**Product**
A small pneumatic angular gripper with padded jaws. It goes on the arm of a take-out robot and lifts sprues and small parts out of an injection mould.

**Who needs it**
- Small moulding shops that build their own robot tooling from our catalogue.
- They want a light gripper that bolts on, and wear parts they can change themselves.

**Targets**
- Jaws open to 25 mm and grip round sprues and parts 8 to 18 mm across.
- Takes a sprue up to 2 mm off the gripper's centre line without dragging it sideways.
- Holds 0.2 kg at 6 bar while the arm accelerates at up to 3 g in any direction.
- Works from 2.5 to 8 bar on one air tube. It opens by itself when vented; dropping the part then is acceptable.
- Middle of the gripping faces at least 60 mm ahead of the clamp.
- At most 115 x 50 x 25 mm and 80 g.
- Survives a 100 N outward knock on the middle of a gripping face.
- One million cycles between overhauls.
- Gripping faces changed by the user in five minutes, with no small hardware that could drop into the mould.

**Environment**
- Filtered air, dry or oiled. Parts at up to 80 °C, with traces of mould release.

**Must fit**
- A tooling clamp for a 10 h9 shank, 15 mm long.
- An M5 air fitting, reached from behind the clamp.
- Alternatively a flat plate: two M5 screws 16 mm apart, and a third M5 screw 28 mm ahead on the centre line, right through the gripper, pulled to 4 kN.
- The customer's 4 mm round cylinder switch, to tell open from shut.

**Business**
- 1,500 a year, in batches. Middle price: cost matters, but reliability sells it.
- We are a precision machining shop. The tooling budget covers one small mould, and assembly is by hand.

## Design

## What the grip must hold

Gravity and 3 g together put 0.2 × 9.81 × 4 = 7.8 N on the part. With two pads and a friction coefficient of 0.5, each jaw must press with at least 7.8 N. I aim for about twice that, because mould release makes friction uncertain.

The other cases are 8 bar in the cylinder, a 100 N knock on an open jaw, 4 kN from the third mounting screw, and a jaw that closes on nothing.

## A screw through the middle

The third screw crosses the centre line just where an axial piston's rod would run. So I put the cylinder across the body, behind the screw: one bore with two opposed pistons. Air enters between them, and each lifts the tail of one jaw.

| Choice | Taken | Rejected | Why it loses |
|---|---|---|---|
| Drive | two opposed pistons across | one axial piston | its rod meets the third screw |
| Bore | 12 mm | 10 mm | 47 N at 6 bar leaves about 9 N at the pad tips, only 1.2 times the need |
| | | 14 mm | needs a 17 mm body for the same 1.5 mm walls, for grip we don't need |
| Jaws | free of each other | geared together | they would drag an off-centre sprue to the middle |
| Opening | one spring between the jaws | a spring outside each piston | the jaw tails need that space |
| Pad fixing | moulded barbed plugs | screws | they can drop into the mould |

## From air to grip

- **Piston force:** 113 mm² × 0.6 MPa = 68 N at 6 bar, and 90 N at 8 bar.
- **Lever:** the piston acts 17 mm from the pivot when open and 15.5 mm when shut. The pad's middle is 36 mm out.
- **Torque when shut, 6 bar:** (68 − 2.5 N seal drag) × 15.5 mm = 1.02 N m. The spring takes 0.17 and friction about 0.07, which leaves 0.78 N m.
- **Grip:** 22 N at the pad's middle and about 15 N near the tips.

Slim parts are held near the tips, because the pads are parallel when open and converge when shut. With the tips together, the valleys are still nearly 12 mm apart at the pad's middle. The convergence keeps a sprue that lies across the pads from sliding out forwards, but it also pushes a slim one back towards the body.

At 2.5 bar each piston gives 28 N. That still closes the jaws against the spring, with about 5 N of grip.

## Three stops, none of them extra pieces

- **Open:** the arched underside of each tail lands on the body's round side. The pistons have 0.3 mm left between them, so they don't take this load.
- **Shut:** the pad tips meet at about 14.4°.
- **Past shut:** a heel on the jaw lands flat on the slot's floor at 17.5°. The piston has then moved 4.9 mm and its seal is still 1.4 mm inside the full bore. The heel works on a lever of only 2 to 3 mm and sees about 0.5 kN at 8 bar. The floor is therefore held to ±0.05 mm and the heel to ±0.02 mm from the pivots.

## Opening without air

The spring has 20 working coils of 0.9 mm wire, 6 mm across. It is 38 mm long free, 30 mm fitted and 26.7 mm shut. At about 2.4 N/mm it pushes with about 20 N open and 27 N shut. On its 6 mm lever, 20 N gives 0.12 N m, which returns each piston with 7 N. I estimate seal drag at 2.5 N.

The pockets tilt as the jaws close and bow the spring. A steel spacer round the screw hole backs its middle. The same spacer props the cheeks when the pins are pressed in or the screw is tightened. Without it, the slot's 0.2 mm of play would close on the jaws.

## Jaws that take a knock

The arm's weakest section is 8 x 3 mm, 18 mm from the pad's middle. A 100 N knock there gives 100 × 18.4 / 11.8 mm³ = 156 MPa. At the pad's tip it would be about 280 MPa, which would bend 6061 aluminium but not 7075-T6 at about 500 MPa.

Each jaw turns on a hardened 3 mm dowel held in both cheeks. The knock on the pad's middle loads the pin with about 500 N, or 35 MPa in double shear.

## Making 1,500 a year

Casting dies don't pay at this volume, and the budget has one mould. Rubber pads need it; the other made pieces come from bar, rod or wire.

| Piece | No. | Material | Process | What that asks of the shape |
|---|---|---|---|---|
| Body | 1 | aluminium 6061-T6 | turned, milled, black anodised | 30 mm bar with two flats; pin and spacer seats plugged for anodising |
| Spacer | 1 | steel 11SMnPb30 | turned, blackened | 20° lead for pressing |
| Jaw | 2 | aluminium 7075-T6 | milled from flat bar, hard anodised | one outline, turned over for the other side |
| Pad | 2 | HNBR rubber, 60 Shore A | transfer moulded | parts at its back; plugs strip out of the core |
| Piston | 2 | acetal | turned | all features round one axis |
| Opening spring | 1 | spring steel | coiled | closed ends |
| Piston seal | 2 | NBR | bought, 12 x 7 x 2.55 | 3 mm groove |
| Pivot pin | 2 | 100Cr6 | bought, ISO 8734 3 x 14 | reamed 3 N6 seats |
| Magnet | 1 | as bought | bought, 4 x 3 | snaps behind a bead |

## Air and switch

The air fitting screws into the shank's end. A 2.5 mm drilling runs along the axis into the middle of the bore, and air leaves the same way through the robot's valve. The gripper carries no cable of its own.

A C-shaped slot, 4.2 mm across with a 3.4 mm mouth, runs beside the bore and holds the switch. Only one piston has a magnet, so the switch reads that jaw alone.

## Assembly and pad changes

1. Press in the spacer from the back.
2. Fit the magnet and seals to the pistons. Push one piston into each end of the bore, boss first; 20° cones close the seal lips.
3. Draw the pads' plugs through the jaws by their moulded tails, then cut the tails off.
4. Slide in the first jaw and press its pin.
5. Put in the greased spring, hold the second jaw against it and press the second pin.

A worn pad is pulled off and a new one drawn in, with the gripper still on the robot.

## Check against the brief

| Target | Verdict |
|---|---|
| Opens to 25 mm | Met only at nominal size, 25 mm. An error at the opening stop grows about six times at the tips, so to be gauged in each batch. The general ±0.1 mm on the tail's arch alone moves each tip 0.6 mm: before release the stop needs a closer tolerance, and the nominal opening must grow by what that still takes |
| 8 to 18 mm parts, 2 mm off centre | Met at nominal sizes: an 18 mm part enters with 1.5 mm to spare. Below 12 mm, a part lying across the pads must be taken near their tips. Side push on the sprue to be tested |
| 0.2 kg at 3 g, any direction | For a part that lies along the gripper, balanced between the pads: met along the gripper and along the pins, with a factor of 1.9 at the tips. A slim part lying across the pads: to be tested. **Missed across the jaws** |
| 2.5 to 8 bar | Met by calculation: about 5 N of grip at 2.5 bar; at 8 bar the 1.5 mm walls see 0.8 × 6 / 1.5 = 3.2 MPa, and the seals are rated for 16 bar. Closing at 2.5 bar to be tested |
| Opens when vented | To be tested; seal drag is the least certain figure |
| Reach 60 mm | Met, 71 mm |
| 115 x 50 x 25 mm | Met without the lock (below), 101 x 42 x 20 mm |
| 80 g | Met by estimate without the lock, about 64 g |
| 100 N knock | Met, 156 MPa in the jaw |
| One million cycles | To be tested |
| Pads in five minutes, no loose hardware | No hardware: met, but the cut tails must be caught. Time to be tested |
| Clamp, fitting, screws, switch | M5 port, M5 holes 16 mm apart, 6 mm hole 28 mm ahead and switch slot: sizes met. The shank is to be turned to 9.97 mm, to lie within h9 (9.964 to 10 mm) when anodised, but has no tolerance in the model yet and must get one. 4 kN: met; the spacer's ends see about 130 MPa, and the aluminium under a bare 8.5 mm screw head about 180 MPa, where 6061 yields at about 275 MPa. Switching to be tested |
| Dry or oiled air, parts at 80 °C | Met by material: HNBR pads stand about 150 °C, NBR seals about 100 °C, and both stand oil. Grip with mould release to be tested |
| Middle price | Not costed; pieces and hand assembly to be priced before release |

The miss across the jaws is the price of jaws that don't centre. Both see the same air, so a side load of several newtons can shift a part about 5 mm. One jaw may then reach its stop and let go of a slim part. Before release, a lock must be added that holds one jaw to the body once both pads bear on the part, and lets go when vented; the other jaw then still presses with about 15 N at the tips against the 7.8 N load. How the lock waits for the second pad on the same air, and its room, weight and cost, have to be worked out. The model doesn't have the lock yet.

The spring is the other thin margin. Bowing raises its shear stress to an estimated 770 MPa when shut, so it leads the life test.

design.py (build123d, millimetres) builds the pieces and their assembly, and ends with product, the parts list, where each made piece names the folder of its shop programs. Its other words: bodies: what moves as one, the first standing still; joins: how the copies of a body hold; joints: a tree, each at 0 in the pose drawn; stops: copies that meet at the end of a range; followers: pushed along until they touch; springs: their two ends; order: each copy with the way it comes from, and how far; show: about six seconds of the product at work; stands: false if it is held, hung or bolted down; mounted: what a wall, door or bench holds; part_of: the larger machine; yearly: how many are made in a year; spec: the ratings, loads, sizes and flows of such a product; drives: what moves each axis; tools: tool points with their payload; tolerances: datums, sizes and fits that matter, by piece.

FILE: design.py
"""Pneumatic angular gripper, single acting, 2.5 to 8 bar.

Air runs down the shank and drives two opposed pistons apart in one cross bore.
They lift the jaws' tails, so the pads swing shut. Vented, a spring opens the jaws,
and the tails push the pistons home until their arches land on the body.
Like other sprue grippers it is not self-centring: the jaws settle on the part where it stands.
"""

from math import acos, atan2, cos, hypot, radians, sin, sqrt, tan

from build123d import *


EDGE = 0.3  # chamfer on milled edges and hole mouths

# Body: origin in the middle of the rear face, shank along +x
BODY_D = 30
BODY_T = 15
BODY_L = 47
NOSE_R = 33
NOSE_CHAMFER = 0.5
SHANK_D = 10  # for a 10 mm end-of-arm tooling clamp
SHANK_UNDER = 0.03  # turned this much under, to lie within h9 when anodised
SHANK_L = 15
SHANK_CHAMFER = 0.7
M5, M5_PITCH, M5_CORE = 5, 0.8, 4.2  # ISO 261 coarse thread
PORT_THREAD_L = 6  # M5 air port, sealed on the shank's end face
PORT_DRILL_L = 8.5
AIRWAY_D = 2.5
MOUNT_X, MOUNT_PITCH = -4, 16
CENTRE_X, CENTRE_D = -32, 6
SENSOR_X, SENSOR_Z = -10, 5.2
SENSOR_D, SENSOR_MOUTH = 4.2, 3.4  # C-slot for a 4 mm round cylinder switch
BORE_X, BORE_D = -18, 12
MOUTH_D = 13  # clears a seal's free lip
MOUTH_Y = 13.4  # the lead-in cone starts under the rim's lowest point, so it meets the lip all round
LEAD_ANGLE = 20  # a side, for the seals' lips and the spacer
SLOT_W = 8.2
SLOT_FLOOR_X = -28  # the jaws' overtravel stop
FLOOR_TOL, HEEL_TOL = 0.05, 0.02  # plus or minus, from the pivots: the heels lie close to their pins
PIVOT_X, PIVOT_Y = -35, 10.2
MOUNTS = [(MOUNT_X, side * MOUNT_PITCH / 2) for side in (1, -1)]
PIVOTS = [(PIVOT_X, side * PIVOT_Y) for side in (1, -1)]

# Pivot pin, hardened, ISO 8734 m6
PIN_D, PIN_L, PIN_CHAMFER = 3, 14, 0.3
PIN_SUNK = 0.3
PIN_OVER = 0.005  # the middle of m6
PIN_SEAT_D = 2.99  # 3 N6, plugged for anodising: the pin is 0.006 to 0.018 tight in both cheeks
PIN_BEARING_D = 3.08  # 3.05 when hard anodised; the jaw runs on the pin, greased

# Spacer: pressed in from the back flat round the centre hole. It props the cheeks and backs the spring's middle.
SPACER_SEAT_D, SPACER_L = 9, 13  # H7, plugged for anodising
SPACER_D, SPACER_LEAD = 9.03, 0.5  # 9 s7

# Pad: origin in the middle of its back, face toward +z
PAD_L, PAD_W, PAD_T = 30, 20, 5
PAD_CORNER_R = 1
PAD_EDGE_R = 0.5
VALLEY_DEPTH = 2.5
VALLEY_L, VALLEY_W = 24, 18  # mouths of the two crossed V valleys
VALLEY_R, SHOULDER_R = 6, 12
STUD_R, STUD_H = 0.35, 0.2
STUD_PITCH, STUD_ROW_PITCH = 2, 1.5
STUD_MARGIN = 0.7  # bare strip each side of the diagonal ridges
PLUG_PITCH_L, PLUG_PITCH_W = 13, 11
PLUG_NECK_D, PLUG_NECK_L = 3.8, 1.5
PLUG_SPARE = 0.1  # with the pad flat on the paddle, each barb is this far out of its hole
PLUG_HEAD_D, PLUG_TIP_D, PLUG_HEAD_L = 4.6, 2.5, 2
PULL_TAIL_D, PULL_TAIL_L = 2, 10  # moulded on each tip to draw the barb through, then cut off
OPEN_GAP = 25

# Jaw: origin on its pivot, tail toward +x, outside toward +y
SHUT = 14.4  # the pad tips press on each other
SWING = 17.5  # well past shut, a jaw that meets nothing lands on its heel and keeps its piston in
ARM_T = 8
PADDLE_T = 3
PADDLE_TIP = -51
PADDLE_ROOT = PADDLE_TIP + PAD_L
PADDLE_MID = PADDLE_TIP + PAD_L / 2
PADDLE_FACE = OPEN_GAP / 2 + PAD_T - PIVOT_Y
PADDLE_BACK = PADDLE_FACE + PADDLE_T
PADDLE_BLEND_R = 2
RECESS_D, RECESS_CHAMFER = 5.5, 0.2
RECESS_DEPTH = PADDLE_T - PLUG_NECK_L + PLUG_SPARE
TAIL_END = 20.7
ARCH_Y = BODY_D / 2 - PIVOT_Y  # the tail's underside lands on the body: the opening stop
TOE_R = 4
HEEL_Y, HEEL_LAND = -5.4, 1.8  # a land that lies flat on the slot's floor at full swing
SEAT_FRONT, SEAT_Y = -10.2, -4  # lobe round the spring's pocket
SEAT_X, SEAT_D, SEAT_DEPTH = -6, 6.4, 8.8  # deep enough to guide the spring

# Piston: origin on the boss that faces the other piston, outward along +z
PISTON_D, PISTON_L = 11.9, 10
PISTON_HOME = 0.15  # off the middle, so that the tails land before the bosses meet
BOSS_D, BOSS_L = 7, 1  # keeps the airway open
GROOVE_Z, GROOVE_W, GROOVE_D = 2.5, 3, 7  # for a 12 x 7 pneumatic lip seal
# Only the far piston gets a magnet: a switch beside it in the C-slot sees 4.3 mT open and 1.8 shut, whichever pole leads
MAGNET_D, MAGNET_L, MAGNET_CHAMFER = 4, 3, 0.2  # magnetised along its axis
MAGNET_SEAT_D, MAGNET_SEAT_L = 3.95, 4
BEAD_D, BEAD_L, BEAD_RAMP = 3.8, 0.9, 0.25  # the magnet snaps in behind this bead
SEAL_L, SEAL_BACK, SEAL_LIP = 2.55, 1.1, 0.6
SEAL_BACK_D, SEAL_LIP_D, SEAL_INNER_D = 11.6, 12.6, 6.6  # the lips are drawn free; fitted, they are squeezed 17%

# Opening spring of music wire: 20 N open and 27 N shut, 0.12 to 0.17 N m on each jaw.
# It pushes each piston home with 7 to 11 N, against an estimated 2.5 N of drag from the seal's lip.
# Shut, the tilted pockets bow it until its middle lies on the spacer, 1.5 behind it.
# With that bending its shear runs from 455 to 770 MPa, and its tight side stays 4.7 short of solid.
SPRING_D, SPRING_WIRE, SPRING_COILS, SPRING_FREE = 6, 0.9, 20, 38
SPRING_X = PIVOT_X + SEAT_X
SPRING_FITTED = 2 * (PIVOT_Y + SEAT_Y + SEAT_DEPTH)

# Lever
AXIS_Z = PAD_W / 2
TOE_X, TOE_Y = BORE_X - PIVOT_X, PISTON_HOME + PISTON_L + TOE_R - PIVOT_Y  # centre of the toe's arc
STROKE, STROKE_SHUT = (TOE_X * sin(radians(turn)) - TOE_Y * (1 - cos(radians(turn))) for turn in (SWING, SHUT))
HEEL_X = (SLOT_FLOOR_X - PIVOT_X) / cos(radians(SWING)) + HEEL_Y * tan(radians(SWING))

# The jaw's corners (x, y, radius), from the tail's end over the back and round to the toe
JAW_CORNERS = [
    (TAIL_END, 3.4, 0.5),
    (17.6, 4.0, 8),
    (9.6, 8.8, 13),
    (-7.3, 6.7, 10),
    (-12.6, PADDLE_BACK, 7),
    (PADDLE_TIP, PADDLE_BACK, 0),
    (PADDLE_TIP, PADDLE_FACE, 0),
    (-15.8, PADDLE_FACE, 3),
    (-13.3, 2.3, 4),
    (SEAT_FRONT, 0.8, 2.2),
    (SEAT_FRONT, SEAT_Y, 0.5),
    (-1.3, SEAT_Y, 2.5),
    (2, HEEL_Y, 3),
    (HEEL_X, HEEL_Y, 0.5),
    (HEEL_X + HEEL_LAND * tan(radians(SWING)), HEEL_Y + HEEL_LAND, 1),
    (4.5, ARCH_Y, 2.2),
    (12.6, ARCH_Y, 2.2),
]


def round_corners(sketch, corners):
    """Fillets the corners (x, y, radius) of the sketch that is being built."""
    for x, y, radius in corners:
        if radius:
            fillet(sketch.vertices().sort_by_distance((x, y, 0))[0], radius)


def make_body():
    with BuildPart() as body:
        # Turned bar
        with BuildSketch(Plane.YZ):
            Circle(BODY_D / 2)
        extrude(amount=-BODY_L - 1)
        chamfer(body.edges().sort_by(Axis.X)[-1], EDGE)

        # Arched nose with broken corners
        with BuildSketch() as plan:
            Rectangle(2 * BODY_L, BODY_D + 2, align=(Align.MAX, Align.CENTER))
            with Locations((NOSE_R - BODY_L, 0)):
                Circle(NOSE_R, mode=Mode.INTERSECT)
        extrude(amount=BODY_D, both=True, mode=Mode.INTERSECT)
        chamfer(body.edges().filter_by(GeomType.BSPLINE), NOSE_CHAMFER)

        # Two flats
        with BuildPart(mode=Mode.INTERSECT) as slab:
            extrude(plan.sketch, amount=BODY_T / 2, both=True)
            chamfer(slab.edges().filter_by(GeomType.CIRCLE), NOSE_CHAMFER)
            chamfer(slab.edges().filter_by(Axis.Y), EDGE)
        with BuildSketch(Plane.YZ) as section:
            Circle(BODY_D / 2)
            Rectangle(2 * BODY_D, BODY_T, mode=Mode.INTERSECT)
            chamfer(section.edges().filter_by(GeomType.LINE).vertices(), EDGE)
        extrude(amount=2 * BODY_L, both=True, mode=Mode.INTERSECT)

        # Cylinder bore, with a lead-in for the seals at each end
        with BuildSketch(Plane.XZ):
            with Locations((BORE_X, 0)):
                Circle(BORE_D / 2)
        extrude(amount=BODY_D, both=True, mode=Mode.SUBTRACT)
        for side in (1, -1):
            mouth = Plane((BORE_X, side * MOUTH_Y, 0), x_dir=(1, 0, 0), z_dir=(0, side, 0))
            with BuildSketch(mouth):
                Circle(MOUTH_D / 2)
            extrude(amount=BODY_D, mode=Mode.SUBTRACT)
            with Locations(mouth):
                CounterSinkHole(BORE_D / 2, MOUTH_D / 2, MOUTH_Y, 2 * LEAD_ANGLE)

        # Shank, air port and airway
        with BuildSketch(Plane.YZ):
            Circle(SHANK_D / 2)
        extrude(amount=SHANK_L)
        chamfer(body.edges().sort_by(Axis.X)[-1], SHANK_CHAMFER)
        with Locations(Plane.YZ.offset(SHANK_L)):
            CounterSinkHole(M5 / 2, M5 / 2 + EDGE, PORT_THREAD_L, 90)
            Hole(M5_CORE / 2, PORT_DRILL_L)
        with Locations(Plane.YZ.offset(SHANK_L - PORT_DRILL_L)):
            CounterSinkHole(AIRWAY_D / 2, M5_CORE / 2, SHANK_L - PORT_DRILL_L - BORE_X, 140)

        # Jaw slot
        with BuildSketch():
            with Locations((SLOT_FLOOR_X, 0)):
                Rectangle(BODY_L, 2 * BODY_D, align=(Align.MAX, Align.CENTER))
        extrude(amount=SLOT_W / 2, both=True, mode=Mode.SUBTRACT)

        # Sensor slot with chamfered lips
        with BuildSketch(Plane.XZ):
            with Locations((SENSOR_X, SENSOR_Z)):
                Circle(SENSOR_D / 2)
                Rectangle(SENSOR_MOUTH, BODY_T, align=(Align.CENTER, Align.MIN))
            with Locations((SENSOR_X, BODY_T / 2)):
                Trapezoid(SENSOR_MOUTH + 4 * EDGE, 2 * EDGE, 45, rotation=180)
        extrude(amount=BODY_D, both=True, mode=Mode.SUBTRACT)

        # Mounting holes, centre hole and pin seats, chamfered on both flats
        for flat in (Plane.XY, Plane.XY.rotated((180, 0, 0))):
            for places, d in ((MOUNTS, M5), ([(CENTRE_X, 0)], CENTRE_D), (PIVOTS, PIN_SEAT_D)):
                with Locations(flat.offset(BODY_T / 2)), Locations(*places):
                    CounterSinkHole(d / 2, d / 2 + EDGE, BODY_T, 90)

        # Spacer's seat, ending on a shoulder in the front cheek
        with Locations(Plane((CENTRE_X, 0, -BODY_T / 2), z_dir=(0, 0, -1))):
            CounterSinkHole(SPACER_SEAT_D / 2, SPACER_SEAT_D / 2 + EDGE, SPACER_L, 90)
    return body.part


def make_spacer():
    """Leading end at the top."""
    inner, outer = CENTRE_D / 2, SPACER_D / 2
    nose = outer - SPACER_LEAD * tan(radians(LEAD_ANGLE))
    with BuildPart() as spacer:
        with BuildSketch(Plane.XZ):
            Polygon((inner + EDGE, 0), (outer, 0), (outer, SPACER_L - SPACER_LEAD), (nose, SPACER_L), (inner, SPACER_L), (inner, EDGE), align=None)
        revolve(axis=Axis.Z)
    return spacer.part


def jaw_outline():
    """The jaw seen along its pin."""
    arch_x, arch_y, _ = JAW_CORNERS[-1]
    lean = atan2(arch_y - TOE_Y, arch_x - TOE_X) + acos(TOE_R / hypot(arch_x - TOE_X, arch_y - TOE_Y))
    toe_start = (TOE_X + TOE_R * cos(lean), TOE_Y + TOE_R * sin(lean))
    toe_end = (TAIL_END, TOE_Y - sqrt(TOE_R**2 - (TAIL_END - TOE_X) ** 2))
    with BuildSketch() as outline:
        with BuildLine():
            Polyline(toe_end, *[(x, y) for x, y, _ in JAW_CORNERS], toe_start)
            ThreePointArc(toe_start, (TOE_X, TOE_Y - TOE_R), toe_end)
        make_face()
        round_corners(outline, JAW_CORNERS)
    return outline.sketch


def jaw_back_outline():
    """The jaw seen from its back: a wide paddle on a narrow arm."""
    half = [
        (TAIL_END + 1, ARM_T / 2, 0),
        (PADDLE_ROOT, ARM_T / 2, PADDLE_BLEND_R),
        (PADDLE_ROOT, PAD_W / 2, PAD_CORNER_R),
        (PADDLE_TIP, PAD_W / 2, PAD_CORNER_R),
    ]
    corners = half + [(x, -y, radius) for x, y, radius in reversed(half)]
    with BuildSketch() as outline:
        Polygon(*[(x, y) for x, y, _ in corners], align=None)
        round_corners(outline, corners)
    return outline.sketch


def make_jaw():
    along_pin, from_back = jaw_outline(), Plane.XZ * jaw_back_outline()
    with BuildPart() as jaw:
        extrude(along_pin, amount=PAD_W, both=True)
        extrude(from_back, amount=PAD_W, both=True, mode=Mode.INTERSECT)
        chamfer(jaw.edges().filter_by(lambda edge: abs(edge.center().Z) > EDGE or edge.center().X < PADDLE_TIP + EDGE), EDGE)

        # Pivot bearing
        with Locations(Plane.XY.offset(ARM_T / 2), Plane.XY.rotated((180, 0, 0)).offset(ARM_T / 2)):
            CounterSinkHole(PIN_BEARING_D / 2, PIN_BEARING_D / 2 + EDGE, ARM_T, 90)

        # Recessed holes for the pad's plugs
        with Locations(Plane((PADDLE_MID, PADDLE_BACK, 0), x_dir=(1, 0, 0), z_dir=(0, 1, 0))):
            with GridLocations(PLUG_PITCH_L, PLUG_PITCH_W, 2, 2):
                CounterBoreHole(PLUG_NECK_D / 2, RECESS_D / 2, RECESS_DEPTH, PADDLE_T)
                CounterSinkHole(RECESS_D / 2, RECESS_D / 2 + RECESS_CHAMFER, RECESS_DEPTH, 90)
        with Locations(Plane((PADDLE_MID, PADDLE_FACE, 0), x_dir=(1, 0, 0), z_dir=(0, -1, 0))):
            with GridLocations(PLUG_PITCH_L, PLUG_PITCH_W, 2, 2):
                CounterSinkHole(PLUG_NECK_D / 2, PLUG_NECK_D / 2 + EDGE, PADDLE_T, 90)

        # Spring pocket
        with Locations(Plane((SEAT_X, SEAT_Y, 0), z_dir=(0, -1, 0))):
            Hole(SEAT_D / 2, SEAT_DEPTH)
        chamfer(jaw.edges(Select.LAST).filter_by(GeomType.CIRCLE).sort_by(Axis.Y)[0], EDGE)
    return jaw.part


def stud_places():
    """Centres of the studs: rows on the flanks of both valleys, clear of the ridges between them."""
    ridge = VALLEY_W / VALLEY_L
    quarter = []
    for column in range(int(PAD_L / 2 / STUD_PITCH)):
        for row in range(int(VALLEY_W / 2 / STUD_ROW_PITCH)):
            x, y = (column + 1) * STUD_PITCH, (row + 0.5) * STUD_ROW_PITCH
            if y < x * ridge - STUD_MARGIN:
                quarter.append((x, y, 2 * y / VALLEY_W))
        for row in range(int(PAD_W / 2 / STUD_PITCH)):
            x, y = (column + 0.5) * STUD_PITCH, (row + 0.5) * STUD_PITCH
            if y > x * ridge + STUD_MARGIN:
                quarter.append((x, y, 2 * x / VALLEY_L))
    floor = PAD_T - VALLEY_DEPTH + STUD_H - STUD_R
    return [(i * x, j * y, floor + rise * VALLEY_DEPTH) for x, y, rise in quarter for i in (1, -1) for j in (1, -1)]


def make_pad():
    floor = PAD_T - VALLEY_DEPTH
    side = [
        (-PAD_L, 0, 0),
        (PAD_L, 0, 0),
        (PAD_L, PAD_T, 0),
        (VALLEY_L / 2, PAD_T, SHOULDER_R),
        (0, floor, VALLEY_R),
        (-VALLEY_L / 2, PAD_T, SHOULDER_R),
        (-PAD_L, PAD_T, 0),
    ]
    valley = [(0, floor, VALLEY_R), (VALLEY_W, PAD_T + VALLEY_DEPTH, 0), (-VALLEY_W, PAD_T + VALLEY_DEPTH, 0)]
    with BuildPart() as pad:
        with BuildSketch():
            RectangleRounded(PAD_L, PAD_W, PAD_CORNER_R)
        extrude(amount=2 * PAD_T)

        # One valley across the pad and one along it
        with BuildSketch(Plane.XZ) as across:
            Polygon(*[(x, y) for x, y, _ in side], align=None)
            round_corners(across, side)
        extrude(amount=PAD_W, both=True, mode=Mode.INTERSECT)
        with BuildSketch(Plane.YZ) as along:
            Polygon(*[(x, y) for x, y, _ in valley], align=None)
            round_corners(along, valley)
        extrude(amount=PAD_L, both=True, mode=Mode.SUBTRACT)
        walls = pad.faces().filter_by(lambda face: abs(face.normal_at().Z) < 0.01)
        fillet(walls.edges().filter_by(lambda edge: edge.bounding_box().min.Z > floor / 2), PAD_EDGE_R)

        # Grip studs
        with Locations(*stud_places()):
            Sphere(STUD_R)

        # Barbed plugs
        with BuildSketch():
            with GridLocations(PLUG_PITCH_L, PLUG_PITCH_W, 2, 2):
                Circle(PLUG_NECK_D / 2)
        extrude(amount=-PLUG_NECK_L)
        with Locations((0, 0, -PLUG_NECK_L)), GridLocations(PLUG_PITCH_L, PLUG_PITCH_W, 2, 2):
            Cone(PLUG_TIP_D / 2, PLUG_HEAD_D / 2, PLUG_HEAD_L, align=(Align.CENTER, Align.CENTER, Align.MAX))
    return pad.part


def make_piston():
    with BuildPart() as piston:
        with BuildSketch(Plane.XY.offset(BOSS_L)):
            Circle(PISTON_D / 2)
        extrude(amount=PISTON_L - BOSS_L)
        chamfer(piston.edges().filter_by(GeomType.CIRCLE), EDGE)

        # Stop boss
        with BuildSketch():
            Circle(BOSS_D / 2)
        extrude(amount=BOSS_L)

        # Seal groove
        with BuildSketch(Plane.XY.offset(GROOVE_Z)):
            Circle(BORE_D / 2)
            Circle(GROOVE_D / 2, mode=Mode.SUBTRACT)
        extrude(amount=GROOVE_W, mode=Mode.SUBTRACT)

        # Magnet seat behind its bead
        seat, bead = MAGNET_SEAT_D / 2, BEAD_D / 2
        with BuildSketch(Plane.XZ):
            Polygon((0, 0), (bead + EDGE, 0), (bead, EDGE), (bead, BEAD_L), (seat, BEAD_L + BEAD_RAMP), (seat, MAGNET_SEAT_L), (0, MAGNET_SEAT_L), align=None)
        revolve(axis=Axis.Z, mode=Mode.SUBTRACT)
    return piston.part


def make_seal():
    """U-cup with its lips at z = 0, toward the air."""
    root, inner, lip, back = GROOVE_D / 2, SEAL_INNER_D / 2, SEAL_LIP_D / 2, SEAL_BACK_D / 2
    cup = SEAL_L - SEAL_BACK
    with BuildPart() as seal:
        with BuildSketch(Plane.XZ):
            Polygon((inner, 0), (lip, 0), (back, cup), (back, SEAL_L), (root, SEAL_L), (root, cup), align=None)
            Polygon((inner + SEAL_LIP, 0), (lip - SEAL_LIP, 0), (back - SEAL_LIP, cup), (root + SEAL_LIP, cup), align=None, mode=Mode.SUBTRACT)
        revolve(axis=Axis.Z)
    return seal.part


def make_magnet():
    with BuildPart() as magnet:
        with BuildSketch():
            Circle(MAGNET_D / 2)
        extrude(amount=MAGNET_L)
        chamfer(magnet.edges().filter_by(GeomType.CIRCLE), MAGNET_CHAMFER)
    return magnet.part


def make_pin():
    with BuildPart() as pin:
        with BuildSketch():
            Circle((PIN_D + PIN_OVER) / 2)
        extrude(amount=PIN_L)
        chamfer(pin.edges().filter_by(GeomType.CIRCLE), PIN_CHAMFER)
    return pin.part


def make_spring():
    with BuildPart() as spring:
        with BuildSketch():
            Circle(SPRING_D / 2)
            Circle(SPRING_D / 2 - SPRING_WIRE, mode=Mode.SUBTRACT)
        extrude(amount=SPRING_FITTED)
    return spring.part


if __name__ == "__main__":
    body, jaw, pad, piston = make_body(), make_jaw(), make_pad(), make_piston()
    seal, magnet, pin, spring, spacer = make_seal(), make_magnet(), make_pin(), make_spring(), make_spacer()

    # The near half is the far half turned over about the shank's axis
    halves = [Location((0, 0, AXIS_Z), (turn, 0, 0)) for turn in (0, 180)]
    on_pivot = Location((PIVOT_X, PIVOT_Y, 0))
    on_paddle = on_pivot * Location((PADDLE_MID, PADDLE_FACE, 0), (90, 0, 0))
    in_bore = Location((BORE_X, PISTON_HOME, 0), (-90, 0, 0))
    pin_z = AXIS_Z + BODY_T / 2 - PIN_SUNK - PIN_L

    assembly = Compound(children=[
        Location((0, 0, AXIS_Z)) * body,  # Body-1
        Location((CENTRE_X, 0, AXIS_Z - BODY_T / 2)) * spacer,  # Spacer-1
        *[half * on_pivot * jaw for half in halves],  # Jaw
        *[half * on_paddle * pad for half in halves],  # Pad
        *[half * in_bore * piston for half in halves],  # Piston
        *[half * in_bore * Location((0, 0, GROOVE_Z + GROOVE_W - SEAL_L)) * seal for half in halves],  # Piston seal
        halves[0] * in_bore * Location((0, 0, MAGNET_SEAT_L - MAGNET_L)) * magnet,  # Magnet-1
        *[Location((x, y, pin_z)) * pin for x, y in PIVOTS],  # Pivot pin
        Location((SPRING_X, -SPRING_FITTED / 2, AXIS_Z), (-90, 0, 0)) * spring,  # Opening spring-1
    ])

product = {
    "name": "Pneumatic angular gripper",
    "yearly": 1500,
    "pieces": {
        "Body": {"folder": "body", "material": "aluminium 6061-T6", "finish": "black anodised", "threads": [
            {"male": False, "d": M5, "pitch": M5_PITCH, "from": [SHANK_L, 0, 0], "to": [SHANK_L - PORT_THREAD_L, 0, 0]},
            *[{"male": False, "d": M5, "pitch": M5_PITCH, "from": [x, y, BODY_T / 2], "to": [x, y, -BODY_T / 2]} for x, y in MOUNTS],
        ]},
        "Spacer": {"folder": "spacer", "material": "free-cutting steel 11SMnPb30", "finish": "blackened steel"},
        "Jaw": {"folder": "jaw", "material": "aluminium 7075-T6", "finish": "black anodised"},
        "Pad": {"folder": "pad", "material": "rubber NBR", "finish": "#1c5fd4 rubber"},  # HNBR, 60 Shore A
        "Piston": {"folder": "piston", "material": "acetal (POM)", "finish": "black plastic"},
        "Opening spring": {"folder": "spring", "material": "spring steel", "finish": "blackened steel"},
        "Piston seal": {"bought": "pneumatic piston lip seal, U-cup 12x7x2.55, NBR 80 Shore A, 16 bar", "material": "rubber NBR", "finish": "black rubber", "grams": 0.2},
        "Magnet": {"bought": f"MAGNET {MAGNET_D}x{MAGNET_L}"},
        "Pivot pin": {"bought": f"hardened and ground dowel pin ISO 8734 {PIN_D}x{PIN_L}", "material": "bearing steel 100Cr6", "finish": "steel", "grams": 0.8},
    },
    "tolerances": {
        "Body": {"general": "ISO 2768-mK", "datums": [[MOUNT_X, 0, -BODY_T / 2], *[[x, y, -(BODY_T + SLOT_W) / 4] for x, y in PIVOTS]], "features": [
            {"at": [SLOT_FLOOR_X, PIVOT_Y, 0], "place": FLOOR_TOL},
            *[{"at": [x, y, side * (BODY_T + SLOT_W) / 4], "size": [0, 0.006]} for x, y in PIVOTS for side in (1, -1)],  # 3 N6
        ]},
        "Jaw": {"general": "ISO 2768-mK", "datums": [[TOE_X, TOE_Y - TOE_R / 2, -ARM_T / 2], [0, 0, 0]], "features": [
            {"at": [HEEL_X + HEEL_LAND / 2 * tan(radians(SWING)), HEEL_Y + HEEL_LAND / 2, 0], "place": HEEL_TOL},
        ]},
        "Spacer": {"features": [{"at": [SPACER_D / 2, 0, SPACER_L / 2], "size": [-0.007, 0.008]}]},  # 9 s7
    },
    "bodies": {
        "body": ["Body-1", "Spacer-1", "Pivot pin-1", "Pivot pin-2"],
        "far piston": ["Piston-1", "Piston seal-1", "Magnet-1"],
        "near piston": ["Piston-2", "Piston seal-2"],
        "far jaw": ["Jaw-1", "Pad-1"],
        "near jaw": ["Jaw-2", "Pad-2"],
    },
    "joins": [
        *[[f"Pivot pin-{n}", "Body-1", "press"] for n in (1, 2)],
        ["Spacer-1", "Body-1", "press"],
        ["Magnet-1", "Piston-1", "snap"],
        *[[f"Pad-{n}", f"Jaw-{n}", "snap"] for n in (1, 2)],
    ],
    "joints": [
        {"name": "far piston", "type": "slide", "on": "body", "moves": "far piston", "at": [BORE_X, PISTON_L / 2, AXIS_Z], "axis": [0, 1, 0], "range": [-2 * PISTON_HOME, STROKE]},
        {"name": "near piston", "type": "slide", "on": "body", "moves": "near piston", "at": [BORE_X, -PISTON_L / 2, AXIS_Z], "axis": [0, -1, 0], "range": [-2 * PISTON_HOME, STROKE]},
        {"name": "far jaw", "type": "hinge", "on": "body", "moves": "far jaw", "at": [PIVOT_X, PIVOT_Y, AXIS_Z], "axis": [0, 0, 1], "range": [0, SWING]},
        {"name": "near jaw", "type": "hinge", "on": "body", "moves": "near jaw", "at": [PIVOT_X, -PIVOT_Y, AXIS_Z], "axis": [0, 0, -1], "range": [0, SWING]},
    ],
    "followers": [
        {"joint": "far jaw", "between": ["Jaw-1", "Piston-1"], "toward": -1},
        {"joint": "near jaw", "between": ["Jaw-2", "Piston-2"], "toward": -1},
    ],
    "stops": [
        {"joint": "far piston", "at": -2 * PISTON_HOME, "between": ["Piston-1", "Piston-2"]},
        {"joint": "near piston", "at": -2 * PISTON_HOME, "between": ["Piston-2", "Piston-1"]},
        {"joint": "far jaw", "at": 0, "between": ["Jaw-1", "Body-1"]},
        {"joint": "near jaw", "at": 0, "between": ["Jaw-2", "Body-1"]},
        {"joint": "far jaw", "at": SWING, "between": ["Jaw-1", "Body-1"]},
        {"joint": "near jaw", "at": SWING, "between": ["Jaw-2", "Body-1"]},
    ],
    "springs": [{"copy": "Opening spring-1", "from": ["near jaw", [SPRING_X, -SPRING_FITTED / 2, AXIS_Z]], "to": ["far jaw", [SPRING_X, SPRING_FITTED / 2, AXIS_Z]]}],
    # Supply: air from the host robot's 3/2 valve, into the shank's M5 port. There are no electrics.
    # The 12 mm bore gives each piston 68 N at 6 bar and 90 N at 8 bar.
    # Less spring and friction, each jaw has 0.92 N m open and 0.78 shut at 6 bar: 26 to 22 N at the pad's centre.
    "drives": [
        {"joint": "far piston", "by": ["Body-1", "Piston-1"], "rated": 68, "peak": 90, "speed": 80},
        {"joint": "near piston", "by": ["Body-1", "Piston-2"], "rated": 68, "peak": 90, "speed": 80},
    ],
    "tools": [{"on": "Pad-1", "at": [PIVOT_X + PADDLE_MID, 0, AXIS_Z], "payload_kg": 0.2}],  # both pads carry the part
    "order": [
        {"put": ["Body-1"]},
        {"put": ["Spacer-1"], "from": [0, 0, -1], "travel": 20},  # first, so that it props the front cheek when the pins are pressed
        *[step for n, way, magnets in ((1, 1, ["Magnet-1"]), (2, -1, [])) for step in (
            {"group": f"piston {n}", "steps": [
                {"put": [f"Piston-{n}"]},
                *[{"put": [name], "from": [0, -way, 0], "travel": 10} for name in magnets],
                {"put": [f"Piston seal-{n}"], "from": [0, -way, 0], "travel": 10},  # stretched over a cone
            ]},
            {"put": [f"@piston {n}"], "from": [0, way, 0], "travel": 20},  # greased, lips first; the bore's cone closes them
            {"group": f"jaw {n}", "steps": [
                {"put": [f"Jaw-{n}"]},
                {"put": [f"Pad-{n}"], "from": [0, -way, 0], "travel": 20},  # wetted and drawn home by its tails, which are then cut off
            ]},
        )],
        {"put": ["@jaw 1"], "from": [0, 1, 0], "travel": 20},
        {"put": ["Pivot pin-1"], "from": [0, 0, 1], "travel": 20},
        {"put": ["Opening spring-1"], "from": [0, -1, 0], "travel": 35},  # greased
        {"put": ["@jaw 2"], "from": [0, -1, 0], "travel": 20},  # held against the spring until its pin is in
        {"put": ["Pivot pin-2"], "from": [0, 0, 1], "travel": 20},
    ],
    "show": [
        {"move": {"far piston": STROKE_SHUT, "near piston": STROKE_SHUT}, "seconds": 1.2},
        {"move": {"far piston": STROKE_SHUT, "near piston": STROKE_SHUT}, "seconds": 0.8},
        {"move": {"far piston": 0, "near piston": 0}, "seconds": 1.2},
        {"move": {"far piston": 0, "near piston": 0}, "seconds": 0.6},
        {"move": {"far piston": STROKE_SHUT, "near piston": STROKE_SHUT}, "seconds": 0.5},
        {"move": {"far piston": STROKE_SHUT, "near piston": STROKE_SHUT}, "seconds": 1.0},
        {"move": {"far piston": 0, "near piston": 0}, "seconds": 0.7},
    ],
    "stands": False,
    "mounted": ["Body-1"],
    "part_of": "end-of-arm tooling of a take-out robot",
    "spec": {
        "size": [101, 42, 20],
        "grams": 64,
        "mates": [["Body-1", "M5"]],
        # The airway ends in the chamber, and the air leaves by the same port
        "flows": [{"of": "air", "bar": 8, "in": [SHANK_L - 1, 0, AXIS_Z], "out": [BORE_X + BORE_D / 2 - 1, 0, AXIS_Z], "bore": 1.5}],
        "work": [{"drive": f"{side} piston", "by": "fluid", "out": f"{side} jaw", "travel": SWING, "newtons": 750, "rated": 68} for side in ("far", "near")],
        "loads": [
            {"in": "Body-1", "bar": 8},
            {"joint": "far piston", "newtons": 90},
            {"joint": "near piston", "newtons": 90},
            {"on": "Jaw-1", "newtons": 100, "way": [0, 1, 0], "at": [PIVOT_X + PADDLE_MID, PIVOT_Y + PADDLE_FACE, AXIS_Z]},  # a knock on the paddle
        ],
    },
}
